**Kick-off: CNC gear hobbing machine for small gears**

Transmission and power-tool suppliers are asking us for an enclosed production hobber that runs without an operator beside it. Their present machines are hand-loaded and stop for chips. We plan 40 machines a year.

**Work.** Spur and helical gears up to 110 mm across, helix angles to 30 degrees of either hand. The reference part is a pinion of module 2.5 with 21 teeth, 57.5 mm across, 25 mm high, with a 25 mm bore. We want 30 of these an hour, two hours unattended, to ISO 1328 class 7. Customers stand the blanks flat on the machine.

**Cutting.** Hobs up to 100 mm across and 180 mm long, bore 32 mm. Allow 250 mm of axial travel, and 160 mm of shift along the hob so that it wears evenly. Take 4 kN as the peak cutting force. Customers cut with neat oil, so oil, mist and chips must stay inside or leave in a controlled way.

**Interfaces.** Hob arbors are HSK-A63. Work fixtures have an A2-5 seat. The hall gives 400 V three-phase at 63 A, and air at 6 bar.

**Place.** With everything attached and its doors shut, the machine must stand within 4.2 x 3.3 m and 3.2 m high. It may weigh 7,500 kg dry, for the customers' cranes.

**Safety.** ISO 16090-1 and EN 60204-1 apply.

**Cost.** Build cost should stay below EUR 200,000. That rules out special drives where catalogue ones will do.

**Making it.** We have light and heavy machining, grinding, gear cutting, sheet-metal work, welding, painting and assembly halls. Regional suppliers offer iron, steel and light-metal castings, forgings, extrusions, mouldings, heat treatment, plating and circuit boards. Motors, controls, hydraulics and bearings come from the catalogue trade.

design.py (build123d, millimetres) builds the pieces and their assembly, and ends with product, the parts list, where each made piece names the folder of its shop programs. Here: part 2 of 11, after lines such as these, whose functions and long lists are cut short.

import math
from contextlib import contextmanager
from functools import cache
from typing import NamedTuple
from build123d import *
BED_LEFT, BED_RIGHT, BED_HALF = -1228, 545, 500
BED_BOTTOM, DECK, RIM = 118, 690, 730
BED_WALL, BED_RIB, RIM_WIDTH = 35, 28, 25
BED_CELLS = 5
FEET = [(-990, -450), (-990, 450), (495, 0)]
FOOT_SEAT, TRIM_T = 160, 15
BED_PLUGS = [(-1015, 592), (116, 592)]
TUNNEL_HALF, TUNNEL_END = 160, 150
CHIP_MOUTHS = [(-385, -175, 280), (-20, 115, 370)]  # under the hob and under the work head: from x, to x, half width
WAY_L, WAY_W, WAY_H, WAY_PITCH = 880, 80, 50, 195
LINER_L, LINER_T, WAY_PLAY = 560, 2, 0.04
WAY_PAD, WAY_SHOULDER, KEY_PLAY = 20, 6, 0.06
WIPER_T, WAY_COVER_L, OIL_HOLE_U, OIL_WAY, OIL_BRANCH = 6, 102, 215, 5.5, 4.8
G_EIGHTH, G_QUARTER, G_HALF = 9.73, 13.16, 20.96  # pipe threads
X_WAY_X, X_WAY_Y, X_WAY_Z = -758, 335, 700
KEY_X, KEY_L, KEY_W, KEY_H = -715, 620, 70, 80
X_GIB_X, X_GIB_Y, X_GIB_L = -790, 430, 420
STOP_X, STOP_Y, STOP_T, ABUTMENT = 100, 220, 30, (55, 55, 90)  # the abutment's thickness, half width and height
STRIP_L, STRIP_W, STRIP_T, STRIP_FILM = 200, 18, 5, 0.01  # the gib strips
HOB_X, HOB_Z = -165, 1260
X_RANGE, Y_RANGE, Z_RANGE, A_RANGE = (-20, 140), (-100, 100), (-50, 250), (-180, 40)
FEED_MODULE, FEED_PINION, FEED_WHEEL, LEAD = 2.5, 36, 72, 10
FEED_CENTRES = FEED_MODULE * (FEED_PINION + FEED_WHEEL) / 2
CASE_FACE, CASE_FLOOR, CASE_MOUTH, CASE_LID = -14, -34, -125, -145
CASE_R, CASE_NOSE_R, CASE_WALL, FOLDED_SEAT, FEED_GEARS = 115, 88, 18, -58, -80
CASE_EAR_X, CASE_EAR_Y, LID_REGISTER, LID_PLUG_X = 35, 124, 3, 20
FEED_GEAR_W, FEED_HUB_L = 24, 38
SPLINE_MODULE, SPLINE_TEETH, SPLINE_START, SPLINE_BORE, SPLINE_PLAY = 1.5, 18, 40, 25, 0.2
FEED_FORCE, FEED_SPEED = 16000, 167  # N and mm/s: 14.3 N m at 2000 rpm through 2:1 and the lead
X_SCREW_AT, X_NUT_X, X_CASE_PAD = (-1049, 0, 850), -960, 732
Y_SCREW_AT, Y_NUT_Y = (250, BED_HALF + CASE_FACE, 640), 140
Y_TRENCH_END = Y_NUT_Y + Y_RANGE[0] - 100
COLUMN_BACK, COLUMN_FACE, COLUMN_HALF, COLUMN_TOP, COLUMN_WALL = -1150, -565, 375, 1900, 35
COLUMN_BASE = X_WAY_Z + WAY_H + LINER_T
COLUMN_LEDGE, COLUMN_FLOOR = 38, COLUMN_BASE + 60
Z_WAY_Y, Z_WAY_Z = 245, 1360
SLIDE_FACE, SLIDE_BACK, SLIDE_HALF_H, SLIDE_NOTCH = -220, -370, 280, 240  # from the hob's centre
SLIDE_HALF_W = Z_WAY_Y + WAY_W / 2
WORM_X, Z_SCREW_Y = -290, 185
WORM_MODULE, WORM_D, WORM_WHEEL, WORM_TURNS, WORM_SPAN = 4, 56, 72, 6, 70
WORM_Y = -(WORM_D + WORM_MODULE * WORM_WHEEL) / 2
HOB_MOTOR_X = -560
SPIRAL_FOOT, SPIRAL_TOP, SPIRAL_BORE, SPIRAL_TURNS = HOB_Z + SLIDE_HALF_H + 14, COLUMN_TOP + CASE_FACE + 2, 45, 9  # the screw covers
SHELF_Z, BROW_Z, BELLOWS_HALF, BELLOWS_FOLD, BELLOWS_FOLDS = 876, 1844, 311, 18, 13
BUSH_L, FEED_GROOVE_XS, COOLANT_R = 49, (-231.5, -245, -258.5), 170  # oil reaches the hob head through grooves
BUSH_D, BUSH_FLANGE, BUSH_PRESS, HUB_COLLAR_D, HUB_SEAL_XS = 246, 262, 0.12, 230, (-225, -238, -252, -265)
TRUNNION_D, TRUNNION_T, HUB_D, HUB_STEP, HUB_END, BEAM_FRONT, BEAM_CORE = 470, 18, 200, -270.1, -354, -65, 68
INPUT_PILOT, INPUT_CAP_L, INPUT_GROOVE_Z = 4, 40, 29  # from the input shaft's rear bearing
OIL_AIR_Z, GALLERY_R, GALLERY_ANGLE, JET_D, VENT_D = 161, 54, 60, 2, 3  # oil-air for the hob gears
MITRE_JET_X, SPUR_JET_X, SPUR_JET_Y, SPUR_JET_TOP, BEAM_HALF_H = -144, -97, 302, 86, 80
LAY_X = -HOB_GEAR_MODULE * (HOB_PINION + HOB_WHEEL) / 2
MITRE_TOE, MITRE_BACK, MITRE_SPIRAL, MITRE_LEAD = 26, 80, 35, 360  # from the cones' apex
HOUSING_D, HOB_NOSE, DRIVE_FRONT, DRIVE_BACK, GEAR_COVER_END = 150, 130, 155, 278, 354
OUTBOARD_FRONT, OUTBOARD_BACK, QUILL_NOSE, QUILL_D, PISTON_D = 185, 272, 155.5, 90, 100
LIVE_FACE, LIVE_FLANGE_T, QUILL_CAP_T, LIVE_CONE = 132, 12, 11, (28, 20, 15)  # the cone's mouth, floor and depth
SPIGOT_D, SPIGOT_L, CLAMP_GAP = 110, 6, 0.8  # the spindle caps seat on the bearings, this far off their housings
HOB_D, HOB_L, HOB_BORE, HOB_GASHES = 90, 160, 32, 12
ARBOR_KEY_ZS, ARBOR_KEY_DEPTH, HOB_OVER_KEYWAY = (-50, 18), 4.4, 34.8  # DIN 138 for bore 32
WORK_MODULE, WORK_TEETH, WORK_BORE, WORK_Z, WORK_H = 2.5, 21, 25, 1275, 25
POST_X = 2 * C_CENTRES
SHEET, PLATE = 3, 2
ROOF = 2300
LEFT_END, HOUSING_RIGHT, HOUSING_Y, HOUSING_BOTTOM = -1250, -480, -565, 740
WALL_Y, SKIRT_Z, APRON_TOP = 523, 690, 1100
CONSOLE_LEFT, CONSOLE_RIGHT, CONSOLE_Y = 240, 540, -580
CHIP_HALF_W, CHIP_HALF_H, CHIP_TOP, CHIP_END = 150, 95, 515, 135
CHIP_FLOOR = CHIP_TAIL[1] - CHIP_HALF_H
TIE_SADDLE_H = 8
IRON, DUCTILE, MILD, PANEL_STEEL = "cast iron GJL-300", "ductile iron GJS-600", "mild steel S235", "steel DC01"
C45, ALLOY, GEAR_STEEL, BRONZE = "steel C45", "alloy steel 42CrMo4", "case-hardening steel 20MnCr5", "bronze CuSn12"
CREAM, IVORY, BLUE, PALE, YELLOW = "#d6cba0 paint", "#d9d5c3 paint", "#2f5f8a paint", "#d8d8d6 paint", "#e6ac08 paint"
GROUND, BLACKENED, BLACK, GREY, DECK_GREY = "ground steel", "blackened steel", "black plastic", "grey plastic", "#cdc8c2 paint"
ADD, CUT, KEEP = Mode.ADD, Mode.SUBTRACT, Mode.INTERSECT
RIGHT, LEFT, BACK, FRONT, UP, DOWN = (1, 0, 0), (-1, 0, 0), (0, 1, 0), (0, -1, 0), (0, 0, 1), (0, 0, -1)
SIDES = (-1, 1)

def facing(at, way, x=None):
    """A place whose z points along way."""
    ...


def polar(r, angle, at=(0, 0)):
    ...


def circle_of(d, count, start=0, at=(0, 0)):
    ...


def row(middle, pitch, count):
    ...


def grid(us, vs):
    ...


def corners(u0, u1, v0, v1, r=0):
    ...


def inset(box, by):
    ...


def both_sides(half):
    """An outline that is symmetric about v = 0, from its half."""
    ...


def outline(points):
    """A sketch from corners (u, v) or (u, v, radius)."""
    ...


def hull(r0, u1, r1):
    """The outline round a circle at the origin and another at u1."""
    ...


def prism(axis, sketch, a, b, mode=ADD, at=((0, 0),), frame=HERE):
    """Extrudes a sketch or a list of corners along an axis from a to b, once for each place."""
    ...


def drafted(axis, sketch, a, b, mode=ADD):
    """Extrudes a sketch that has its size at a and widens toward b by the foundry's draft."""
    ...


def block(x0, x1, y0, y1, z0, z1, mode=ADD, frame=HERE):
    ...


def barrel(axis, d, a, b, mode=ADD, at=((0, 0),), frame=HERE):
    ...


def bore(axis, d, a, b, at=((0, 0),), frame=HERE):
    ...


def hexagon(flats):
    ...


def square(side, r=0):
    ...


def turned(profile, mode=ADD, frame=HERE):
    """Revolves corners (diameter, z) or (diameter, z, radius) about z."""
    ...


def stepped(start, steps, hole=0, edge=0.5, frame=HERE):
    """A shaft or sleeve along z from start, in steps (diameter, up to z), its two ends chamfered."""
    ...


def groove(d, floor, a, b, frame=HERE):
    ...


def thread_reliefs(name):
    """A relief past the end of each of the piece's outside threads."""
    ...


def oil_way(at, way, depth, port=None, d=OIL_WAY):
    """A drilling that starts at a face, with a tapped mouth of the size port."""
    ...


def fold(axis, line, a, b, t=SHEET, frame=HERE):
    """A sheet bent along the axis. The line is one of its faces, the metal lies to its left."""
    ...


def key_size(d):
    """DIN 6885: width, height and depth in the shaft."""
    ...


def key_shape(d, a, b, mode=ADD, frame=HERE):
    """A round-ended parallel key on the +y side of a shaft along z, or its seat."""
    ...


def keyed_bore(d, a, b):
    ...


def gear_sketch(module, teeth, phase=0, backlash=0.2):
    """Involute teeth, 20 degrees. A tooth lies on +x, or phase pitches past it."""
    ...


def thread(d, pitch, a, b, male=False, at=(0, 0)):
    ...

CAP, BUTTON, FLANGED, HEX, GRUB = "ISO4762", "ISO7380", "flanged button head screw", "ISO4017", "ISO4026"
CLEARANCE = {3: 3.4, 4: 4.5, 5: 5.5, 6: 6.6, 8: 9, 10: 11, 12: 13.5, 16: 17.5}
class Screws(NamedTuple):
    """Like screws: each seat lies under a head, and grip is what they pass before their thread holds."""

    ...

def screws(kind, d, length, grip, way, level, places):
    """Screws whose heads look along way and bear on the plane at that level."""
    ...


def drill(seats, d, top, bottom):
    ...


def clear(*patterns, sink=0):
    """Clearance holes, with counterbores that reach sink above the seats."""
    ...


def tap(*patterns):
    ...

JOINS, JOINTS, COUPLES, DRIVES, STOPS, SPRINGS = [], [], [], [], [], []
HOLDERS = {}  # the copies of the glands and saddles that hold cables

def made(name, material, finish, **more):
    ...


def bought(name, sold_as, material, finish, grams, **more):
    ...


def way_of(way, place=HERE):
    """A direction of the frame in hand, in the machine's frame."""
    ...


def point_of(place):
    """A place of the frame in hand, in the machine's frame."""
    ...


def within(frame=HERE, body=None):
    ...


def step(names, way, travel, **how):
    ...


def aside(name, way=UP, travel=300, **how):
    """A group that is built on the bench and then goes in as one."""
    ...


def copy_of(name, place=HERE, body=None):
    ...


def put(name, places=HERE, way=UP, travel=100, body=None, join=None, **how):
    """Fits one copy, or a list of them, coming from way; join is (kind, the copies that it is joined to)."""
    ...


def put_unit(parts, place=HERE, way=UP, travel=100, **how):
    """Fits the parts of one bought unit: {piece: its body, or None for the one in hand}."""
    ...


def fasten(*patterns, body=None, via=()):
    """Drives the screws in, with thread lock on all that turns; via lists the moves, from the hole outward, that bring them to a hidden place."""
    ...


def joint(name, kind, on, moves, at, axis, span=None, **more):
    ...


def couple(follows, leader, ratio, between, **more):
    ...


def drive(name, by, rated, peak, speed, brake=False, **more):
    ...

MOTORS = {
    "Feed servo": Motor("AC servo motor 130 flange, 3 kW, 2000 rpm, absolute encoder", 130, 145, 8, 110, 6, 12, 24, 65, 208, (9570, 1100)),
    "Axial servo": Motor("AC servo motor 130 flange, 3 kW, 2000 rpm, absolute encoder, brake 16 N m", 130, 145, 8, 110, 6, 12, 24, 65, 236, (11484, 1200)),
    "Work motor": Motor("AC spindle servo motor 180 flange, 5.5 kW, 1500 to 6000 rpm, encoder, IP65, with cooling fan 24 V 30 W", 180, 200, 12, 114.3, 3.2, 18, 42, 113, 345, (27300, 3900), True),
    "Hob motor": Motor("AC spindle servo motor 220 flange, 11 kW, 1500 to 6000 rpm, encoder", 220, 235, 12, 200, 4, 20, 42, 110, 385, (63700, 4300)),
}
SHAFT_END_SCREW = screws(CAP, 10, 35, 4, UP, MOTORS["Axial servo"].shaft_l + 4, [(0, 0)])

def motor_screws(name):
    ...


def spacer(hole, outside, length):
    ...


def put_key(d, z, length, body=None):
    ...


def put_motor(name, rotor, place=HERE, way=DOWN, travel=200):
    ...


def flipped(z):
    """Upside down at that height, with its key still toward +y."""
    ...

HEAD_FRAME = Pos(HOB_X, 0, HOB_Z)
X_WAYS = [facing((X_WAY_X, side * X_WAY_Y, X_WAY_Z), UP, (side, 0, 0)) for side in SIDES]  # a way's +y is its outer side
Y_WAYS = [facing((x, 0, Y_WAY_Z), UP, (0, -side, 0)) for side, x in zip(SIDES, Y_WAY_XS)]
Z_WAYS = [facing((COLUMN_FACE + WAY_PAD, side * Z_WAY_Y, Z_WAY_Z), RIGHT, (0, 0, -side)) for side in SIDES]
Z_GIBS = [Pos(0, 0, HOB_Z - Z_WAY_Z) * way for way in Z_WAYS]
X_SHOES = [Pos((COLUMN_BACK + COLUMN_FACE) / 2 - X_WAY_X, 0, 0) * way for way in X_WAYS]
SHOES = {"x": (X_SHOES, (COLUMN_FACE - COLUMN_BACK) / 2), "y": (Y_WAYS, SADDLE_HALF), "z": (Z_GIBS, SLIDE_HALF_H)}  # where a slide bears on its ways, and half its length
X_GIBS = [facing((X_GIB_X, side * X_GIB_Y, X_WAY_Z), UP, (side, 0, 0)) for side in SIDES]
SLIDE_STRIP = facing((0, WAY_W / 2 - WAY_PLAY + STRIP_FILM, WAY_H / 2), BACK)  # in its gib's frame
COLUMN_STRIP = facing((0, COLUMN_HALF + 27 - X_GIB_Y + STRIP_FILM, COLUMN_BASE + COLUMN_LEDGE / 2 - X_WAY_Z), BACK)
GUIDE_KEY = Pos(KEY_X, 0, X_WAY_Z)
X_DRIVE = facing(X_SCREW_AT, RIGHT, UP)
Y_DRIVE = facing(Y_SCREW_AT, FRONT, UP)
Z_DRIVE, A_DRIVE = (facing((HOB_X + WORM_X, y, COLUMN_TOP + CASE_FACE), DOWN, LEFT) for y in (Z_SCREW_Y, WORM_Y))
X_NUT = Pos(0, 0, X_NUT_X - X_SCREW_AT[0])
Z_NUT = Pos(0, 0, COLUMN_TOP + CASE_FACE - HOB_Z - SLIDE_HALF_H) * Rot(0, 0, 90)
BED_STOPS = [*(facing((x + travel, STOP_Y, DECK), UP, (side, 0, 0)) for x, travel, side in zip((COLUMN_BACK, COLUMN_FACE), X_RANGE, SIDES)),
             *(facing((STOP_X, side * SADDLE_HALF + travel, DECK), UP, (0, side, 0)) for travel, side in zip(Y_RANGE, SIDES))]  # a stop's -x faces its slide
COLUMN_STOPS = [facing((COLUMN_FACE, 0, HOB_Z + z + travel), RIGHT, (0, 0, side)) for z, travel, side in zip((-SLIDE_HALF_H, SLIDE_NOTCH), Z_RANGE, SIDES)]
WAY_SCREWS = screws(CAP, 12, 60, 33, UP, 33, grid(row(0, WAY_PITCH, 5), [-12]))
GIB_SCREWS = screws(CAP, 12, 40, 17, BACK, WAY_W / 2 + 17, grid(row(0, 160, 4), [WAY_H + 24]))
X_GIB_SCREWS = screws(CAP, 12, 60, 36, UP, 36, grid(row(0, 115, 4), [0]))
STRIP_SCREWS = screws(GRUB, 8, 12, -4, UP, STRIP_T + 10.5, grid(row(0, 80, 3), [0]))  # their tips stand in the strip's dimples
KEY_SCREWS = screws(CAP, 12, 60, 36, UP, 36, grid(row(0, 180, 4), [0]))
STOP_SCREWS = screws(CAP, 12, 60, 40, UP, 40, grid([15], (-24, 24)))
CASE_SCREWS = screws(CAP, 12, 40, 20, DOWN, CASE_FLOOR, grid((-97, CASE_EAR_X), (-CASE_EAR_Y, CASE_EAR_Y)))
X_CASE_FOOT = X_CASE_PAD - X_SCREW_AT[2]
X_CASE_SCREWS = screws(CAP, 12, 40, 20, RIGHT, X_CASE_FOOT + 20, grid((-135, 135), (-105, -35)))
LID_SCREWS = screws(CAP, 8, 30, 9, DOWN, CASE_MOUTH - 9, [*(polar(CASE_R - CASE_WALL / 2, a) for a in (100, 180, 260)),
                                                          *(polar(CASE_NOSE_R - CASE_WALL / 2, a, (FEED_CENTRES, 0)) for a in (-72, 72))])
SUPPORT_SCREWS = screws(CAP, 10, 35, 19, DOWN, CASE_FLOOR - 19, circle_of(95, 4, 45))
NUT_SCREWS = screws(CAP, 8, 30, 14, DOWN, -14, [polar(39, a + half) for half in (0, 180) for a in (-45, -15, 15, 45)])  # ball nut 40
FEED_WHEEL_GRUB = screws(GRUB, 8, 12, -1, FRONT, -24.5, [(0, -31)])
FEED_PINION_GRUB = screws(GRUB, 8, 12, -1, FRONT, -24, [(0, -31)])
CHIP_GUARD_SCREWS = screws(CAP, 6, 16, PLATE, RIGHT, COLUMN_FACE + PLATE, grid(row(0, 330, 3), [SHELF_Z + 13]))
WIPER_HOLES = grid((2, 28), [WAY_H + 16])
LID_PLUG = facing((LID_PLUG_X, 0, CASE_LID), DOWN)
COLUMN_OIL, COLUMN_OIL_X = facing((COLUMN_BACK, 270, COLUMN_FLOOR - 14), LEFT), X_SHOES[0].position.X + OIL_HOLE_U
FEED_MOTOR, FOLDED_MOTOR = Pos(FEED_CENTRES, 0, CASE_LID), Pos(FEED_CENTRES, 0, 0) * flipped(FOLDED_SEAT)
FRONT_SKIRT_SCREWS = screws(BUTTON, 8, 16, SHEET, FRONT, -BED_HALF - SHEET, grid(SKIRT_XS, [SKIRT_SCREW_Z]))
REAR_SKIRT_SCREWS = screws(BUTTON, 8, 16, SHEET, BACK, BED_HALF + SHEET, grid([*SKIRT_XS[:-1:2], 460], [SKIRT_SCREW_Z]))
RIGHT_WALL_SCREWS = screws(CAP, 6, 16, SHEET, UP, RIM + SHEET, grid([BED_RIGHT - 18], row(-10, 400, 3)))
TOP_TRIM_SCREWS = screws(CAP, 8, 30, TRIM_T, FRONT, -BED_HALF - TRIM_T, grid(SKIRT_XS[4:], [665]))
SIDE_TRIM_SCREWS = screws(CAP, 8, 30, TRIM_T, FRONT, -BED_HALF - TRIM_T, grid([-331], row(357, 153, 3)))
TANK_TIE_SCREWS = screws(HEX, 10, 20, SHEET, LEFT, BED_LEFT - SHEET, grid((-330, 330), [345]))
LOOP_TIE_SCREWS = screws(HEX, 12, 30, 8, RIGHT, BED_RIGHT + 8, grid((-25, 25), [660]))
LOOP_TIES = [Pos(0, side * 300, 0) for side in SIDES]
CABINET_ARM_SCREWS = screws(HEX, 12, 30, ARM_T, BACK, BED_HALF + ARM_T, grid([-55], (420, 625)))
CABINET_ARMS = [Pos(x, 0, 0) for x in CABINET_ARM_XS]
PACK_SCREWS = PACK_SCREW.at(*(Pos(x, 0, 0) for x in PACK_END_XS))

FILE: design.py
OIL_FILTER = facing((BED_RIGHT, 0, 455), RIGHT)
WASH_OUTLET = facing((BED_RIGHT, -380, 200), RIGHT)
SADDLES = {  # the cable tie saddles on each piece; a saddle's +x runs with its line
    "Bed": [facing((148, y, DECK), UP, FRONT) for y in (250, -40)],
    "Upper tailstock column": [facing((POST_X, 150, 1600), FRONT, DOWN)],
    "Column": [facing((-780, 150, COLUMN_TOP), UP, FRONT)],
    "Left wall": [facing((LEFT_END + SHEET, *at), RIGHT, FRONT) for at in ((390, 985), (-260, 960), (-60, 910), (-300, 2180))],
    "Rear wall": [facing((-1100, WALL_Y - SHEET, 900), FRONT, LEFT)],
    "Right wall": [facing((CONSOLE_RIGHT - SHEET, y, 1000), LEFT, FRONT) for y in (250, -250)],
    "Roof": [Pos(-60, -410, ROOF) * Rot(0, 0, 35)],
}


def saddle_studs(piece):
    return screws("stud", 6, 6, 0, UP, 0, [(0, 0)]).at(*SADDLES[piece])


def way_shoulder(frame):
    block(-WAY_L / 2, WAY_L / 2, -WAY_W / 2 - 12, WAY_PLAY - WAY_W / 2, -WAY_PAD - 5, WAY_SHOULDER, frame=frame)


def way_pad(frame):
    block(-WAY_L / 2, WAY_L / 2, -WAY_W / 2 - 5, WAY_W / 2 - 25, -WAY_PAD - 5, 0, frame=frame)
    way_shoulder(frame)


def wiper_screws(axis):
    """On the work head they hold the way covers too."""
    (shoes, half), grip = SHOES[axis], WIPER_T + PLATE * (axis == "y")
    seats = [seat for side in SIDES for seat in screws(CAP, 5, 16, grip, (side, 0, 0), side * (half + grip), WIPER_HOLES).seats]
    return Screws(CAP, 5, 16, grip, seats).at(*shoes)


def put_wipers(axis):
    shoes, half = SHOES[axis]
    for shoe, side in grid(shoes, SIDES):
        with within(shoe):
            put("Way wiper", Pos(side * (half + WIPER_T / 2), 0, 0), (side, 0, 0), 40)
            if axis == "y":
                put("Way cover", Pos(side * (half + WIPER_T), sum(u for u, _ in WIPER_HOLES) / 2, 0) * Rot(0, 0, 90 - 90 * side), (side, 0, 0), 40)
    fasten(wiper_screws(axis))


@made("Bed", IRON, BLUE)
def make_bed():
    inner, under_deck, over_sole = BED_HALF - BED_WALL, DECK - 40, BED_BOTTOM + 30
    cell = (BED_RIGHT - BED_LEFT - 2 * BED_WALL + BED_RIB) / BED_CELLS
    cell_y, cell_w = (inner + TUNNEL_HALF + BED_RIB) / 2, inner - TUNNEL_HALF - BED_RIB
    cells = grid(row((BED_LEFT + BED_RIGHT) / 2, cell, BED_CELLS), (-cell_y, cell_y))
    trench_x, _, trench_z = Y_SCREW_AT
    with BuildPart() as bed:
        prism("z", corners(BED_LEFT, BED_RIGHT, -BED_HALF, BED_HALF, 8), BED_BOTTOM, RIM)
        prism("z", corners(*inset((BED_LEFT, BED_RIGHT, -BED_HALF, BED_HALF), RIM_WIDTH), 15), DECK, RIM, CUT)
        bore("z", 130, BED_BOTTOM, over_sole, [(x, 0.88 * y) for x, y in cells])  # core holes
        prism("z", corners((BED_RIB - cell) / 2, (cell - BED_RIB) / 2, -cell_w / 2, cell_w / 2, 20), over_sole, under_deck, CUT, cells)
        block(BED_LEFT + BED_WALL, TUNNEL_END, -TUNNEL_HALF, TUNNEL_HALF, CHIP_FLOOR, under_deck, CUT)
        block(BED_LEFT, BED_LEFT + BED_WALL, -TUNNEL_HALF, TUNNEL_HALF, CHIP_FLOOR, CHIP_TOP + 10, CUT)
        prism("z", corners(BED_LEFT + BED_WALL, TUNNEL_END, -TUNNEL_HALF, TUNNEL_HALF, 20), BED_BOTTOM, CHIP_FLOOR - BED_RIB, CUT)
        prism("z", corners(TUNNEL_END + BED_RIB, BED_RIGHT - BED_WALL, -TUNNEL_HALF, TUNNEL_HALF, 20), BED_BOTTOM, under_deck, CUT)
        for left, right, half in CHIP_MOUTHS:
            prism("x", [(-half - 40, DECK), (-170, CHIP_TOP + 15), (170, CHIP_TOP + 15), (half + 40, DECK)], left - 25, right + 35)
            prism("x", [(-half, DECK), (-130, CHIP_TOP + 15), (130, CHIP_TOP + 15), (half, DECK)], left, right, CUT)  # chip funnel
        block(trench_x - 100, trench_x + 95, Y_TRENCH_END - 25, inner, trench_z - 90, DECK)
        block(trench_x - 85, trench_x + 85, Y_TRENCH_END - 15, BED_HALF - RIM_WIDTH, DECK, DECK + 20)  # a kerb keeps the deck's oil out
        prism("z", corners(trench_x - 70, trench_x + 70, Y_TRENCH_END, inner, 15), trench_z - 65, RIM, CUT)  # trench of the shift screw
        prism("x", corners(80, 140, trench_z - 65, trench_z - 15, 10), CHIP_MOUTHS[1][1], trench_x, CUT)  # drains it onto the chip belt
        for stop in BED_STOPS:  # abutments take the stops' thrust
            thick, half, high = ABUTMENT
            block(STOP_T, min(STOP_T + thick, stop.position.X - BED_LEFT), -half, half, CHIP_TOP + 15 - DECK, high, frame=stop)
        bore("y", 96, inner - 20, BED_HALF, [(trench_x, trench_z)])
        for (x, y), turn in zip(FEET, (0, 180, 90)):
            foot = Pos(x, y) * Rot(0, 0, turn)
            block(-80, 80, -45, 70, BED_BOTTOM, FOOT_SEAT + 125, frame=foot)
            prism("z", corners(-70, 70, -42, 60, 15), 75, BED_BOTTOM, frame=foot)
            prism("y", [(-52, FOOT_SEAT), (52, FOOT_SEAT), (52, FOOT_SEAT + 100, 35), (-52, FOOT_SEAT + 100, 35)], -50, 50, CUT, frame=foot)
        bore("z", 30, 75, FOOT_SEAT, FEET)
        prism("z", corners(-WAY_L / 2, WAY_L / 2, -85, 85), DECK, X_WAY_Z, at=grid([X_WAY_X], (-X_WAY_Y - 42, X_WAY_Y + 42)))
        block(-KEY_L / 2, KEY_L / 2, -KEY_W / 2 - 5, KEY_W / 2 + 5, DECK - X_WAY_Z, 0, frame=GUIDE_KEY)
        block(BED_LEFT + RIM_WIDTH, X_SCREW_AT[0] + CASE_FACE, -155, 155, DECK, X_CASE_PAD)
        for x_way, y_way in zip(X_WAYS, Y_WAYS):
            way_shoulder(x_way)
            way_pad(y_way)
        bore("y", 20, -BED_HALF, -inner, BED_PLUGS)
        for port in (OIL_FILTER, WASH_OUTLET):
            bore("z", 20, -BED_WALL, 0, frame=port)
        tap(WAY_SCREWS.at(*X_WAYS, *Y_WAYS), X_GIB_SCREWS.at(*X_GIBS), KEY_SCREWS.at(GUIDE_KEY), X_CASE_SCREWS.at(X_DRIVE), CASE_SCREWS.at(Y_DRIVE),
            FRONT_SKIRT_SCREWS, REAR_SKIRT_SCREWS, RIGHT_WALL_SCREWS, TOP_TRIM_SCREWS, SIDE_TRIM_SCREWS, TANK_TIE_SCREWS, LOOP_TIE_SCREWS.at(*LOOP_TIES),
            CABINET_ARM_SCREWS.at(*CABINET_ARMS), PACK_SCREWS, STOP_SCREWS.at(*BED_STOPS), saddle_studs("Bed"))
    return bed.part


@bought("Levelling foot", "levelling foot 120, stud M30 x 1.5, 4000 kg", "steel", "#b8901c paint", 4600, threads=[thread(30, 1.5, 50, 205, True)])
def make_levelling_foot():
    with BuildPart() as foot:
        turned([(0, 0), (120, 0), (120, 35), (60, 48), (30, 48), (30, 205), (0, 205)])
        prism("z", square(19), 205, 222)
    return foot.part


@bought("Bed plug", "screw plug M20 x 1.5 with collar", "steel", "zinc steel", 90, threads=[thread(20, 1.5, -16, 0, True)])
def make_bed_plug():
    with BuildPart() as plug:
        stepped(-16, [(20, 0), (38, 4)])
        prism("z", hexagon(19), 4, 13)
    return plug.part


@made("Way", ALLOY, GROUND)
def make_way():
    half = WAY_W / 2 - WAY_PLAY
    with BuildPart() as way:
        block(-WAY_L / 2, WAY_L / 2, -half, half, 0, WAY_H)
        chamfer(way.edges().filter_by(Axis.X), 1.5)
        clear(WAY_SCREWS, sink=WAY_H)
    return way.part


@bought("Way plug", "brass cap for M12 rail counterbores, 20 x 4", "brass", "brass", 10)
def make_way_plug():
    return spacer(0, 19.9, 4)


def fasten_ways(ways, labels):
    """Flush plugs close the counterbores, so that wipers and liners meet an unbroken face."""
    fasten(WAY_SCREWS.at(*ways))
    for way, label in zip(ways, labels):
        with within(way):
            put("Way plug", [seat * Pos(0, 0, WAY_H - WAY_SCREWS.grip - 4) for seat in WAY_SCREWS.seats], travel=10, join=("glue", label))


OIL_GROOVE = [(-OIL_HOLE_U, 0), *((u, 26 * (-1) ** k) for k, u in enumerate(row(0, 72, 6))), (OIL_HOLE_U, 0)]
OIL_GROOVE_W, OIL_GROOVE_DEPTH = 4, 1


@made("Way liner", "PTFE slideway liner", "#3f6f66 plastic")
def make_way_liner():
    with BuildPart() as liner:
        block(-LINER_L / 2, LINER_L / 2, 2 - WAY_W / 2, WAY_W / 2 - 2, 0, LINER_T)
        with BuildSketch():
            for a, b in zip(OIL_GROOVE, OIL_GROOVE[1:]):
                SlotCenterPoint((Vector(a) + Vector(b)) / 2, b, OIL_GROOVE_W)
        extrude(amount=OIL_GROOVE_DEPTH, mode=CUT)
        bore("z", OIL_WAY, 0, LINER_T, grid((-OIL_HOLE_U, OIL_HOLE_U), [0]))
    return liner.part


@bought("Way wiper", "way wiper 80 x 25, polyurethane lip between steel plates", "steel", BLACKENED, 45)
def make_way_wiper():
    half, lip = WAY_W / 2, WIPER_T / 2
    with BuildPart() as wiper:
        prism("y", [(-0.5, 0), (0.5, 0), (lip, 2), (lip, 25), (-lip, 25), (-lip, 2)], -half, half, at=[(0, WAY_H)])
        prism("x", [(-half, 3), (-28, 3), (-12, 20), (-12, 25), (-half, 25)], -lip, lip, CUT, [(0, WAY_H)])
        bore("x", CLEARANCE[5], -lip, lip, WIPER_HOLES)
    return wiper.part


@made("Way cover", "stainless steel 304", "stainless steel")
def make_way_cover():
    (near, height), (far, _) = WIPER_HOLES
    with BuildPart() as cover:
        fold("y", [(WAY_COVER_L, height + 22), (0, height + 22), (0, WAY_H + 4)], -60, 60, PLATE)
        bore("x", CLEARANCE[5], 0, PLATE, grid(row(0, far - near, 2), [height]))
    return cover.part


@made("Chip guard", "stainless steel 304", "stainless steel")
def make_chip_guard():
    """It rides with the column, carries the lower bellows, and sheds the chips past the ways into the funnel."""
    shelf = SHELF_Z - PLATE
    with BuildPart() as guard:
        fold("y", [(COLUMN_FACE, shelf + 24), (COLUMN_FACE, shelf), (HOB_X + SLIDE_FACE + 2, shelf), (COLUMN_FACE + 205, 797)], 2 - COLUMN_HALF, COLUMN_HALF - 2, PLATE)
        clear(CHIP_GUARD_SCREWS)
    return guard.part


BELLOWS = {"Lower bellows": (("column", SHELF_Z), ("axial slide", HOB_Z - SLIDE_HALF_H)),
           "Upper bellows": (("axial slide", HOB_Z + SLIDE_HALF_H), ("column", BROW_Z))}  # what each is fast to, and where
for name in BELLOWS:
    bought(name, f"U-shaped way cover bellows {2 * BELLOWS_HALF} x 178, 45 to 365 long, polyurethane on aramid, hook-and-loop end frames", "rubber PU", "black rubber", 1400)


def make_bellows(name):
    """With the slide between them, the two wall off the upright ways, the screws and the motor's window from the cut."""
    (_, low), (_, high) = BELLOWS[name]
    back, front = COLUMN_FACE + 2 * PLATE, HOB_X + SLIDE_FACE - 1
    heights = row((low + high) / 2, (high - low - 2 * PLATE) / (2 * BELLOWS_FOLDS), 2 * BELLOWS_FOLDS + 1)

    def plan(outer, inner):
        return both_sides([(front - outer, BELLOWS_HALF - outer), (back, BELLOWS_HALF - outer), (back, BELLOWS_HALF - inner), (front - inner, BELLOWS_HALF - inner)])

    creases = [Pos(0, 0, z) * outline(plan(*row(1 + (BELLOWS_FOLD - 2) * (k % 2), 2, 2))).outer_wire() for k, z in enumerate(heights)]
    with BuildPart() as bellows:
        add(Solid.make_loft(creases, ruled=True))
        for z in (low, high - PLATE):
            prism("z", plan(0, BELLOWS_FOLD), z, z + PLATE)
    return bellows.part


@made("Gib strip", BRONZE, "bronze")
def make_gib_strip():
    """Three set screws close it on its way until the slide bears on the opposite side, and take up wear."""
    with BuildPart() as strip:
        prism("z", corners(-STRIP_L / 2, STRIP_L / 2, -STRIP_W / 2, STRIP_W / 2, 6), 0, STRIP_T)
        drill(STRIP_SCREWS.seats, 8.5, 0, -STRIP_SCREWS.length)
    return strip.part


def strip_pocket(frame):
    prism("z", corners(*inset((-STRIP_L / 2, STRIP_L / 2, -STRIP_W / 2, STRIP_W / 2), -0.2), 6), 0, STRIP_T + 1, CUT, frame=frame)
    drill(STRIP_SCREWS.at(frame).seats, 10, 60, -STRIP_SCREWS.grip)
    tap(STRIP_SCREWS.at(frame))


def fit_gib(name, strip, group, **how):
    """One gib of each pair holds the strip."""
    with aside(group, **how):
        put(name)
        with within(strip):
            put("Gib strip", way=DOWN, travel=40)
            fasten(STRIP_SCREWS)


@made("Slide gib", DUCTILE, GROUND)
def make_slide_gib():
    side = WAY_W / 2
    with BuildPart() as gib:
        prism("x", [(side - 22, -18), (side + 30, -18), (side + 30, WAY_H + 45), (side, WAY_H + 45), (side, -WAY_PLAY), (side - 22, -WAY_PLAY)], -LINER_L / 2, LINER_L / 2)
        clear(GIB_SCREWS, sink=15)
        strip_pocket(SLIDE_STRIP)
    return gib.part


@made("Column gib", DUCTILE, GROUND)
def make_column_gib():
    lip = COLUMN_BASE + COLUMN_LEDGE + WAY_PLAY - X_WAY_Z
    with BuildPart() as gib:
        prism("x", [(-26, 0), (26, 0), (26, 120), (-52, 120), (-52, lip), (-26, lip)], -X_GIB_L / 2, X_GIB_L / 2)
        clear(X_GIB_SCREWS, sink=84)
        strip_pocket(COLUMN_STRIP)
    return gib.part


@made("Guide key", ALLOY, GROUND)
def make_guide_key():
    with BuildPart() as key:
        block(-KEY_L / 2, KEY_L / 2, (WAY_PLAY - KEY_W) / 2, (KEY_W - WAY_PLAY) / 2, 0, KEY_H)
        chamfer(key.edges().filter_by(Axis.X), 1.5)
        clear(KEY_SCREWS, sink=KEY_H)
    return key.part


@made("End stop", C45, BLACKENED)
def make_end_stop():
    with BuildPart() as stop:
        block(0, STOP_T, -40, 40, 0, 100)
        chamfer(stop.edges().group_by(Axis.Z)[-1], 2)
        clear(STOP_SCREWS, sink=60)
    return stop.part


@made("Column", IRON, CREAM)
def make_column():
    inner, floor, brow = COLUMN_HALF - COLUMN_WALL, COLUMN_FLOOR, HOB_X + WORM_X + CASE_R
    front_wall, shoulder_z, crown_x = COLUMN_FACE - 40, 1400, -830
    with BuildPart() as column:
        prism("y", [(COLUMN_BACK, COLUMN_BASE), (COLUMN_FACE, COLUMN_BASE), (COLUMN_FACE, COLUMN_TOP), (crown_x, COLUMN_TOP, 30), (COLUMN_BACK, shoulder_z, 60)],
              -COLUMN_HALF, COLUMN_HALF)
        block(COLUMN_BACK, COLUMN_FACE, -COLUMN_HALF - 27, COLUMN_HALF + 27, COLUMN_BASE, COLUMN_BASE + COLUMN_LEDGE)
        prism("y", corners(COLUMN_FACE, brow, BROW_Z, COLUMN_TOP), -325, 325)
        prism("x", corners(-inner, inner, floor, COLUMN_TOP - 45, 25), COLUMN_BACK, front_wall, CUT)
        for z, back in ((1090, COLUMN_BACK), (1360, COLUMN_BACK), (1630, -980)):  # ribs beside the hob motor
            for side in SIDES:
                prism("z", [(back, side * inner), (front_wall, side * inner), (front_wall, side * 195), (back, side * 250)], z, z + 25)
        prism("x", corners(-192, 192, 1015, 1705, 40), front_wall, COLUMN_FACE, CUT)  # window of the hob motor
        block(COLUMN_BACK, X_NUT_X, -165, 165, COLUMN_BASE, floor, CUT)  # straddles the radial gear case
        block(X_NUT_X, X_NUT_X + 75, -65, 65, floor, X_SCREW_AT[2] + 55)
        bore("z", 63, 0, 75, frame=X_DRIVE * X_NUT)
        block(X_NUT_X, COLUMN_FACE, -KEY_W / 2, KEY_W / 2, COLUMN_BASE, X_WAY_Z + KEY_H + 2, CUT)
        for way in Z_WAYS:
            way_pad(way)
        bore("z", 100, COLUMN_TOP - 80, COLUMN_TOP, grid([HOB_X + WORM_X], (WORM_Y, Z_SCREW_Y)))
        bore("y", 70, -COLUMN_HALF, COLUMN_HALF, [(-740, 1760)])  # for a lifting bar
        oil_way((COLUMN_OIL_X, COLUMN_HALF, floor - 14), FRONT, COLUMN_HALF + X_WAY_Y + 5, 8)
        oil_way(COLUMN_OIL.position, RIGHT, COLUMN_OIL_X - COLUMN_BACK, G_EIGHTH, OIL_BRANCH)
        for side in SIDES:
            oil_way((COLUMN_OIL_X, side * X_WAY_Y, COLUMN_BASE), UP, floor - 14 - COLUMN_BASE, d=OIL_BRANCH)
        tap(WAY_SCREWS.at(*Z_WAYS), NUT_SCREWS.at(X_DRIVE * X_NUT), CASE_SCREWS.at(Z_DRIVE, A_DRIVE), STOP_SCREWS.at(*COLUMN_STOPS),
            wiper_screws("x"), CHIP_GUARD_SCREWS, COLUMN_BRACKET_SCREWS, saddle_studs("Column"))
    return column.part


def case_outline(by=0):
    """The wall is thicker round the nose, where the motor's screws go in."""
    return hull(CASE_R + by, FEED_CENTRES, CASE_NOSE_R + 1.25 * by)


def gear_case_tub():
    drafted("z", case_outline(), CASE_MOUTH, CASE_FACE)
    drafted("z", case_outline(-CASE_WALL - 2), CASE_FLOOR, CASE_MOUTH, CUT)
    bore("z", 75, CASE_FLOOR, CASE_FACE)  # FK30 mount
    tap(LID_SCREWS, SUPPORT_SCREWS)


def case_lid():
    prism("z", case_outline(), CASE_LID, CASE_MOUTH)
    clear(LID_SCREWS, sink=12)
    bore("z", G_QUARTER, -30, 0, frame=LID_PLUG)


@made("Feed gear case", IRON, CREAM)
def make_feed_gear_case():
    with BuildPart() as case:
        drafted("z", corners(-CASE_R - 4, CASE_EAR_X + 18, -CASE_EAR_Y - 16, CASE_EAR_Y + 16, 16), CASE_FLOOR, CASE_FACE)
        gear_case_tub()
        prism("z", case_outline(1.5 - CASE_WALL), CASE_MOUTH, CASE_MOUTH + LID_REGISTER + 1, CUT)
        clear(CASE_SCREWS)
    return case.part


@made("Feed case lid", MILD, CREAM)
def make_feed_case_lid():
    with BuildPart() as lid:
        prism("z", case_outline(1.47 - CASE_WALL), CASE_MOUTH, CASE_MOUTH + LID_REGISTER)
        case_lid()
        bore("z", 110, CASE_LID, CASE_FACE, [(FEED_CENTRES, 0)])  # servo 130 input
        tap(motor_screws("Feed servo").at(FEED_MOTOR))
    return lid.part


@made("Radial gear case", IRON, CREAM)
def make_radial_gear_case():
    """The motor lies above the screw, inside the column."""
    motor_at = [(FEED_CENTRES, 0)]
    with BuildPart() as case:
        block(X_CASE_FOOT, X_CASE_FOOT + 20, -152, 152, CASE_MOUTH, CASE_FACE)
        block(X_CASE_FOOT, -50, -100, 100, CASE_MOUTH, CASE_FACE)
        gear_case_tub()
        prism("z", square(160, 25), FOLDED_SEAT - 18, CASE_FACE, at=motor_at)
        prism("z", square(136, 12), FOLDED_SEAT, CASE_FACE, CUT, motor_at)
        bore("z", 110, FOLDED_SEAT - 18, FOLDED_SEAT, motor_at)  # servo 130 input
        clear(X_CASE_SCREWS)
        tap(motor_screws("Feed servo").at(FOLDED_MOTOR))
    return case.part


@made("Radial case lid", MILD, CREAM)
def make_radial_case_lid():
    with BuildPart() as lid:
        case_lid()
    return lid.part


def feed_gear(teeth, phase, shaft, grub):
    with BuildPart() as gear:
        prism("z", gear_sketch(FEED_MODULE, teeth, phase), -FEED_GEAR_W, 0)
        stepped(-FEED_HUB_L, [(50, 0)])
        keyed_bore(shaft, -FEED_HUB_L, 0)
        tap(grub)
    return gear.part


@made("Feed wheel", GEAR_STEEL, GROUND)
def make_feed_wheel():
    return feed_gear(FEED_WHEEL, 0, 25, FEED_WHEEL_GRUB)


@made("Feed pinion", GEAR_STEEL, GROUND)
def make_feed_pinion():
    return feed_gear(FEED_PINION, 0.5, 24, FEED_PINION_GRUB)


SUPPORT = "fixed screw support FK30, flange 117, pilot 75"


@bought("Screw support housing", SUPPORT, C45, BLACKENED, 1470)
def make_screw_support_housing():
    with BuildPart() as housing:
        stepped(-64, [(117, CASE_FLOOR), (75, -2)], 45.1)
        prism("z", square(93), -64, 0, KEEP)
        clear(SUPPORT_SCREWS, sink=12)
    return housing.part


@bought("Screw support inner", SUPPORT, "bearing steel", GROUND, 253)
def make_screw_support_inner():
    with BuildPart() as inner:
        stepped(-66, [(45, 0)], 30)
    return inner.part


BALL_SCREWS = {"Feed": 400, "Axial": 520}  # threaded lengths
JOURNAL_THREAD = thread(30, 1.5, FEED_GEARS, -66, True)
BALL_SCREW = f"heavy ball screw and nut 40 x {LEAD}, ground to length, 58 kN, with wipers and lubricating unit"
bought("Ball nut", BALL_SCREW, "bearing steel", "grey steel", 1338)
for name, length in BALL_SCREWS.items():
    bought(f"{name} ball screw", BALL_SCREW, "bearing steel", GROUND, 9 * length + 600, threads=[JOURNAL_THREAD])


def make_ball_screw(name):
    with BuildPart() as screw:
        stepped(FEED_GEARS - 38, [(25, FEED_GEARS), (30, 0), (40, BALL_SCREWS[name])])
        key_shape(25, FEED_GEARS - 35, FEED_GEARS - 3, CUT)
    return screw.part


def make_ball_nut():
    with BuildPart() as nut:
        stepped(-14, [(93, 0), (63, 69)], 40.1)
        block(-47, 47, -35, 35, -14, 69, KEEP)
        clear(NUT_SCREWS)
    return nut.part


SPLINE_END = COLUMN_TOP + CASE_FACE - HOB_Z - Z_RANGE[0] - 40


@bought("Screw cover", f"spiral spring cover for screws, bore {SPIRAL_BORE}, 50 to 450 long", "spring steel", "blued steel", 750)
def make_screw_cover():
    pitch = (SPIRAL_TOP - SPIRAL_FOOT) / SPIRAL_TURNS
    with BuildPart() as cover:
        for k in range(SPIRAL_TURNS):
            turned(corners(SPIRAL_BORE + 2 * k, SPIRAL_BORE + 2 * k + 2, max(k * pitch - 12, 0), (k + 1) * pitch))
    return cover.part


@made("Swivel shaft", ALLOY, GROUND, threads=[JOURNAL_THREAD])
def make_swivel_shaft():
    """Its spline slides through the worm as the slide rises."""
    with BuildPart() as shaft:
        stepped(FEED_GEARS - FEED_HUB_L, [(25, FEED_GEARS), (30, 0), (40, 15), (23, SPLINE_END)])
        prism("z", gear_sketch(SPLINE_MODULE, SPLINE_TEETH, backlash=SPLINE_PLAY), SPLINE_START, SPLINE_END)
        thread_reliefs("Swivel shaft")
        key_shape(25, FEED_GEARS - 35, FEED_GEARS - 3, CUT)
    return shaft.part


@bought("Tie saddle", "cable tie saddle 22 x 14 with stud M6", "PA6", BLACK, 3, threads=[thread(6, 1, -6, 0, True)])
def make_tie_saddle():
    with BuildPart() as saddle:
        prism("z", corners(-11, 11, -7, 7, 3), 0, TIE_SADDLE_H)
        block(-4, 4, -7, 7, 3, TIE_SADDLE_H - 2, CUT)
        barrel("z", 6, -6, 0)
    return saddle.part


def fit_saddles(piece, *via):
    for k, place in enumerate(SADDLES[piece], 1):
        HOLDERS[piece, k] = put("Tie saddle", place, path=[way_of((0, 0, 120), place), *via])

def fit_feed_drive(axis, frame, carrier, motor_name, screw=None, nut_at=None, nut_body=None, travel=600):
    """A servo, its 2:1 gear case and the ball screw or swivel shaft. Gives the motor's two copies and the screw."""
    rotor, spindle, folded = f"{axis} motor", f"{axis} screw" if screw else f"{axis} shaft", frame is X_DRIVE
    motor_at = FOLDED_MOTOR if folded else FEED_MOTOR
    with within(frame, carrier):
        with aside(f"{axis} drive", DOWN, travel):
            put("Radial gear case" if folded else "Feed gear case")
            put_unit({"Screw support housing": None, "Screw support inner": spindle}, way=DOWN, travel=150)
            fasten(SUPPORT_SCREWS)
            if not folded:
                top, foot = flipped(-2), flipped(SPIRAL_TOP - SPIRAL_FOOT - 2)
                SPRINGS.append({"copy": put("Screw cover", foot), "from": [nut_body or "axial slide", point_of(foot)], "to": [carrier, point_of(top)]})
            with within(body=spindle):
                if screw:
                    shaft, nut = copy_of(f"{screw} ball screw"), copy_of("Ball nut", nut_at, nut_body)
                    step([shaft, nut], UP, 150)
                else:
                    shaft = put("Swivel shaft", travel=150)
                put("Lock nut M30", flipped(-66), DOWN)
                put_key(25, FEED_GEARS - 35, 32)
                wheel = put("Feed wheel", Pos(0, 0, FEED_GEARS), DOWN)
                fasten(FEED_WHEEL_GRUB.at(Pos(0, 0, FEED_GEARS)))
            put("Radial case lid" if folded else "Feed case lid", way=DOWN)
            fasten(LID_SCREWS)
            put("Oil plug", LID_PLUG, DOWN, 20)
            with aside(f"{axis} motor and pinion", UP if folded else DOWN, 450 if folded else 120):
                motor = put_motor(motor_name, rotor, motor_at)
                pinion = put("Feed pinion", Pos(FEED_CENTRES, 0, FEED_GEARS), DOWN if folded else UP, 60, rotor)
                fasten(FEED_PINION_GRUB.at(Pos(FEED_CENTRES, 0, FEED_GEARS)), body=rotor)
                if motor_name == "Axial servo":  # the slide hangs on the brake through this pinion
                    with within(motor_at, rotor):
                        put("End washer", Pos(0, 0, MOTORS[motor_name].shaft_l))
                        fasten(SHAFT_END_SCREW)
            fasten(motor_screws(motor_name).at(motor_at))
        fasten(X_CASE_SCREWS if folded else CASE_SCREWS)
        joint(spindle, "hinge", carrier, spindle, (0, 0, CASE_FLOOR), UP)
        joint(rotor, "hinge", carrier, rotor, tuple(motor_at.position), UP)
        if screw:
            for side, seats in zip(SIDES, (NUT_SCREWS.seats[4:], NUT_SCREWS.seats[:4])):
                via = {"x": [(0, 125, 0), (100, 0, 0), (0, 130, 0), (0, 0, -300)], "y": [(0, side * 22, 0), (0, 0, -230), (400, 0, 0)]}.get(axis, ())
                fasten(NUT_SCREWS._replace(seats=seats).at(nut_at), body=nut_body, via=via)
            couple(spindle, f"{axis} axis", (-360 if folded else 360) / LEAD, [shaft, nut], unit=True)
        couple(rotor, spindle, -FEED_WHEEL / FEED_PINION, [pinion, wheel])
    return motor, shaft


def fit_bed():
    put("Bed")
    put("Levelling foot", [Pos(*at) for at in FEET], DOWN, 160)
    for at, out in zip(FEET, (FRONT, BACK, RIGHT)):
        put("Lock nut M30", Pos(*at, FOOT_SEAT), path=[(0, 0, 64), tuple(120 * v for v in out)])
    put("Bed plug", [facing((x, -BED_HALF, z), FRONT) for x, z in BED_PLUGS], FRONT, 30)
    fasten_ways(X_WAYS + Y_WAYS, put("Way", X_WAYS + Y_WAYS))
    put("Guide key", GUIDE_KEY)
    put("End stop", BED_STOPS)
    fit_saddles("Bed")
    fasten(KEY_SCREWS.at(GUIDE_KEY), STOP_SCREWS.at(*BED_STOPS))
    with within(body="column"), aside("column"):
        column = put("Column")
        put("Way liner", [shoe * Pos(0, 0, WAY_H) for shoe in X_SHOES], DOWN, join=("glue", column))
        put_wipers("x")
        put("Oil meter", COLUMN_OIL, LEFT)
        fit_saddles("Column")
        put("Chip guard", way=RIGHT, travel=300)
        fasten(CHIP_GUARD_SCREWS, screws(GRUB, 8, 12, 0, BACK, COLUMN_HALF, [(COLUMN_OIL_X, COLUMN_FLOOR - 14)]))
        fasten_ways(Z_WAYS, put("Way", Z_WAYS, RIGHT, 300))
        put("End stop", COLUMN_STOPS, RIGHT, 300)
        fasten(STOP_SCREWS.at(*COLUMN_STOPS))
    with within(X_GIBS[0]):
        fit_gib("Column gib", COLUMN_STRIP, "x gib", travel=1250)
    put("Column gib", X_GIBS[1], UP, 1250)
    fasten(X_GIB_SCREWS.at(*X_GIBS))
    joint("x axis", "slide", "frame", "column", (KEY_X, 0, COLUMN_BASE), RIGHT, X_RANGE)
    motor, _ = fit_feed_drive("x", X_DRIVE, "frame", "Feed servo", "Feed", X_NUT, "column")
    drive("x axis", motor, FEED_FORCE, 3 * FEED_FORCE, FEED_SPEED)
    ends = [(axis, slide, at) for axis, slide, span in (("x", "Column", X_RANGE), ("y", "Work head", Y_RANGE), ("z", "Axial slide", Z_RANGE)) for at in span]
    STOPS.extend({"joint": f"{axis} axis", "at": at, "between": [f"{slide}-1", f"End stop-{k}"]} for k, (axis, slide, at) in enumerate(ends, 1))


# ======== Axial slide and hob head, from the hob's centre ========

HOB_AXIS, SWIVEL_AXIS = facing((0, 0, 0), BACK), facing((0, 0, 0), RIGHT)
OUTBOARD_AXIS = facing((0, 0, 0), FRONT)
LAY_AXIS = facing((LAY_X, 0, 0), BACK)
INPUT_AXIS = facing((LAY_X, 0, 0), LEFT)
INPUT_END = LAY_X - HUB_END - INPUT_PILOT
COUPLING_Z, INPUT_SEAL_ZS = INPUT_END + INPUT_CAP_L + 4, row(INPUT_GROOVE_Z, 12, 2)
WORM_AXIS = Pos(WORM_X, WORM_Y, 0)
WORM_WHEEL_AT = facing((HUB_STEP, 0, 0), LEFT)
LANTERN_AT = facing((SLIDE_BACK, 0, 0), LEFT)
LANTERN_L, LANTERN_PILOT, SLIDE_BORE = SLIDE_BACK - HOB_MOTOR_X, 5, 306
SWIVEL_CLAMPS = [facing((SLIDE_FACE, 0, 0), RIGHT) * Rot(0, 0, a) * Pos(TRUNNION_D / 2, 0, 0) for a in (45, 135, 225, 315)]
HUB_SEALS = [("Collar seal" if x > FEED_GROOVE_XS[1] else "Hub seal", x) for x in HUB_SEAL_XS]
WORM_LEAD = math.pi * WORM_MODULE
HOB_PITCH_D = HOB_D - 2.5 * WORK_MODULE
HOB_LEAD_ANGLE = math.degrees(math.asin(WORK_MODULE / HOB_PITCH_D))
ARBOR_SHOULDER, ARBOR_NUT, ARBOR_TIP = HOB_NOSE - 26, -111, -LIVE_FACE - LIVE_CONE[2]

ARBOR_KEY = Pos(0, key_size(HOB_BORE)[2] - ARBOR_KEY_DEPTH)
WORM_WHEEL_BORE = 140
WORM_WHEEL_SCREWS = screws(CAP, 10, 35, 20, UP, 20, circle_of(166, 4))
LANTERN_SCREWS = screws(CAP, 10, 35, 18, UP, 18, circle_of(336, 4, 45))
CLAMP_SCREWS = screws(CAP, 12, 40, 18, UP, 18, grid([17], (-22, 22)))
WORM_SLEEVE_SCREWS = screws(CAP, 6, 16, 7, UP, SLIDE_HALF_H + 7, circle_of(84, 3))
INPUT_CAP_SCREWS = screws(CAP, 6, 16, 4, UP, INPUT_PILOT + 4, circle_of(124, 4, 45 - GALLERY_ANGLE))
HOB_CAP_SCREWS = screws(CAP, 6, 16, 6, DOWN, -SPIGOT_L - 6, circle_of(130, 4, 45))
COVER_EARS = grid([-146], (-71, 71))
GEAR_COVER_SCREWS = screws(CAP, 8, 80, 66, BACK, DRIVE_BACK + 66, [*(polar(106, a) for a in (-100, -35, 35, 100)), *grid([-78], (-77, 77)), *COVER_EARS])
CHUCK_SCREWS = screws(CAP, 6, 16, 7, UP, 7, circle_of(88, 4, 45))
OUTBOARD_SCREWS = screws(CAP, 8, 80, 66, UP, OUTBOARD_BACK + 66, circle_of(126, 4, 45))
BRACKET_SCREWS = screws(CAP, 12, 60, 38, RIGHT, BEAM_FRONT + 38, grid((38 - OUTBOARD_BACK, -OUTBOARD_FRONT - 17), (-60, 60)))
MITRE_SCREW = screws(CAP, 10, 35, 4, DOWN, MITRE_TOE - 4, [(0, 0)])
FLYWHEEL_AT = Pos(0, 0, GEAR_COVER_END + 3)
FLYWHEEL_SCREW = screws(CAP, 10, 35, 4, UP, 49, [(0, 0)]).at(FLYWHEEL_AT)
QUILL_CAP_SCREWS = screws(BUTTON, 4, 16, QUILL_CAP_T - 2, DOWN, QUILL_NOSE - QUILL_CAP_T + 2, circle_of(79, 3, 30))
LIVE_FACE_SCREWS = screws(CAP, 5, 16, 8, DOWN, LIVE_FACE - 8, circle_of(57, 3))
SLIDE_OIL = facing((SLIDE_FACE - 20, SLIDE_HALF_W, OIL_HOLE_U), BACK)
SLIDE_PORTS = [(x, SLIDE_HALF_W, z) for x, z in zip(FEED_GROOVE_XS, row(0, 30, 3))]
COOLANT_INLET = polar(COOLANT_R, -42)
COOLANT_PORT = (SLIDE_FACE - 23, SLIDE_HALF_W, COOLANT_INLET[1])
HEAD_LINES = [(-70, 45), (-70, -45), (55, -62)]  # (y, z) of the drillings that withdraw the quill, advance it, and release the arbor
HEAD_LINE_X, NOZZLE_X, QUILL_PORT_Y = -168, SLIDE_FACE + 70, 10 - OUTBOARD_BACK
HEAD_LINE_PLUGS = screws(GRUB, 8, 12, 0, RIGHT, BEAM_FRONT, HEAD_LINES)
GEAR_COVER_DOWELS, COVER_VENTS = grid((LAY_X - 55, 106), [0]), grid([35], (-82, 82))
OIL_AIR_PORT = (SLIDE_FACE - 38, SLIDE_HALF_W, OIL_AIR_Z)
JET_FEED_Y, JET_FEED_Z = polar(GALLERY_R, GALLERY_ANGLE)
LANTERN_FEED_Z = INPUT_END + INPUT_GROOVE_Z + SLIDE_BACK - LAY_X
LANTERN_PLUG = screws(GRUB, 8, 12, 0, FRONT, -179, [(0, LANTERN_FEED_Z)])
MITRE_JET_PLUG = screws(GRUB, 8, 12, 0, UP, BEAM_HALF_H, [(MITRE_JET_X, JET_FEED_Y)])
SPUR_JET_PLUG = screws(GRUB, 8, 12, 0, UP, SPUR_JET_TOP, [(SPUR_JET_X, SPUR_JET_Y)])
WORM_FILLER, WORM_DRAIN = facing((SLIDE_BACK + 35, -65, SLIDE_NOTCH), UP), facing((WORM_X, WORM_Y, -SLIDE_HALF_H), DOWN)
WORM_GLASS = facing((WORM_X + 22, -SLIDE_HALF_W, WORM_SPAN - 10), FRONT)


@made("Axial slide", IRON, CREAM)
def make_axial_slide():
    """Worm, wheel, their bearings and the spline run in a bath of oil, which the lantern closes at the back and which breathes through the worm sleeve."""
    to_head = HEAD_FRAME.inverse()
    way_face = COLUMN_FACE + WAY_PAD + WAY_H + LINER_T - HOB_X
    with BuildPart() as slide:
        prism("z", both_sides([(SLIDE_FACE, SLIDE_HALF_W), (way_face, SLIDE_HALF_W), (way_face, SLIDE_HALF_W - WAY_W - 2), (SLIDE_BACK, SLIDE_HALF_W - WAY_W - 2)]),
              -SLIDE_HALF_H, SLIDE_HALF_H)
        prism("x", corners(-105, 105, SLIDE_NOTCH, SLIDE_HALF_H + 30, 15), SLIDE_BACK, SLIDE_FACE - 22, CUT)
        prism("x", corners(-120, 140, -255, -190, 20), SLIDE_BACK, SLIDE_FACE - 35, CUT)  # cored pocket
        bore("x", BUSH_D, SLIDE_BACK, SLIDE_FACE)
        bore("x", BUSH_FLANGE + 2, SLIDE_FACE - 4.5, SLIDE_FACE)
        bore("x", SLIDE_BORE, SLIDE_BACK, SLIDE_FACE - 50)
        bore("z", 68, -WORM_SPAN - 15, SLIDE_HALF_H, frame=WORM_AXIS)
        bore("z", 58, 12 - SLIDE_HALF_H, 0, frame=WORM_AXIS)
        drill([WORM_DRAIN], G_QUARTER, 0, -12)
        oil_way(WORM_FILLER.position, DOWN, 110, G_QUARTER, 10)
        oil_way(WORM_GLASS.position, BACK, SLIDE_HALF_W + WORM_Y, G_HALF, 17)
        oil_way(OIL_AIR_PORT, FRONT, SLIDE_HALF_W + 5, G_EIGHTH)
        oil_way((SLIDE_BACK, 0, OIL_AIR_Z), RIGHT, OIL_AIR_PORT[0] - SLIDE_BACK, d=OIL_BRANCH)
        bore("z", 63, SLIDE_HALF_H - 75, SLIDE_HALF_H, [(WORM_X, Z_SCREW_Y)])
        bore("z", 46, -SLIDE_HALF_H, SLIDE_HALF_H, [(WORM_X, Z_SCREW_Y)])
        bore("z", 16, SLIDE_NOTCH - 32, SLIDE_NOTCH, [(WORM_X + 15, 0)])  # for an eye bolt
        oil_way(SLIDE_OIL.position, FRONT, SLIDE_HALF_W + Z_WAY_Y + 5, G_EIGHTH)
        for side in SIDES:
            oil_way((way_face, side * Z_WAY_Y, OIL_HOLE_U), RIGHT, SLIDE_OIL.position.X - way_face, d=OIL_BRANCH)
        for at in SLIDE_PORTS:
            oil_way(at, FRONT, SLIDE_HALF_W, G_EIGHTH)
        oil_way(COOLANT_PORT, FRONT, SLIDE_HALF_W - COOLANT_INLET[0] + 10, G_HALF, 17)
        oil_way((SLIDE_FACE, *COOLANT_INLET), LEFT, 23, d=15)
        tap(wiper_screws("z").at(to_head), GIB_SCREWS.at(*Z_GIBS).at(to_head), NUT_SCREWS.at(to_head * Z_DRIVE * Z_NUT), LANTERN_SCREWS.at(LANTERN_AT),
            CLAMP_SCREWS.at(*SWIVEL_CLAMPS), WORM_SLEEVE_SCREWS.at(WORM_AXIS), SLIDE_BRACKET_SCREWS.at(to_head))
    return slide.part


@made("Swivel bush", BRONZE, "bronze")
def make_swivel_bush():
    """Its bores close to size as it is pressed in."""
    grooves = [SLIDE_FACE - 0.5 - x for x in FEED_GROOVE_XS]
    with BuildPart() as bush:
        stepped(0, [(BUSH_FLANGE, 4), (BUSH_D + BUSH_PRESS, BUSH_L)])
        for d, a, b in ((HUB_COLLAR_D + BUSH_PRESS, 0, grooves[1] + 3), (HUB_D + BUSH_PRESS, grooves[1] + 3, BUSH_L)):
            turned([(0, a), (d + 1.6, a), (d, a + 1.5), (d, b), (0, b)], CUT)
        for z in grooves:
            groove(BUSH_D + 1, BUSH_D - 4, z - 2.5, z + 2.5)
            bore("x", 4.5, 0, HUB_D, [(0, z)])
    return bush.part


@made("Swivel clamp", ALLOY, BLACKENED)
def make_swivel_clamp():
    with BuildPart() as clamp:
        prism("y", [(2, 0), (34, 0), (34, 32), (-16, 32), (-16, TRUNNION_T + 2 * WAY_PLAY), (2, TRUNNION_T + 2 * WAY_PLAY)], -40, 40)
        clear(CLAMP_SCREWS, sink=15)
    return clamp.part
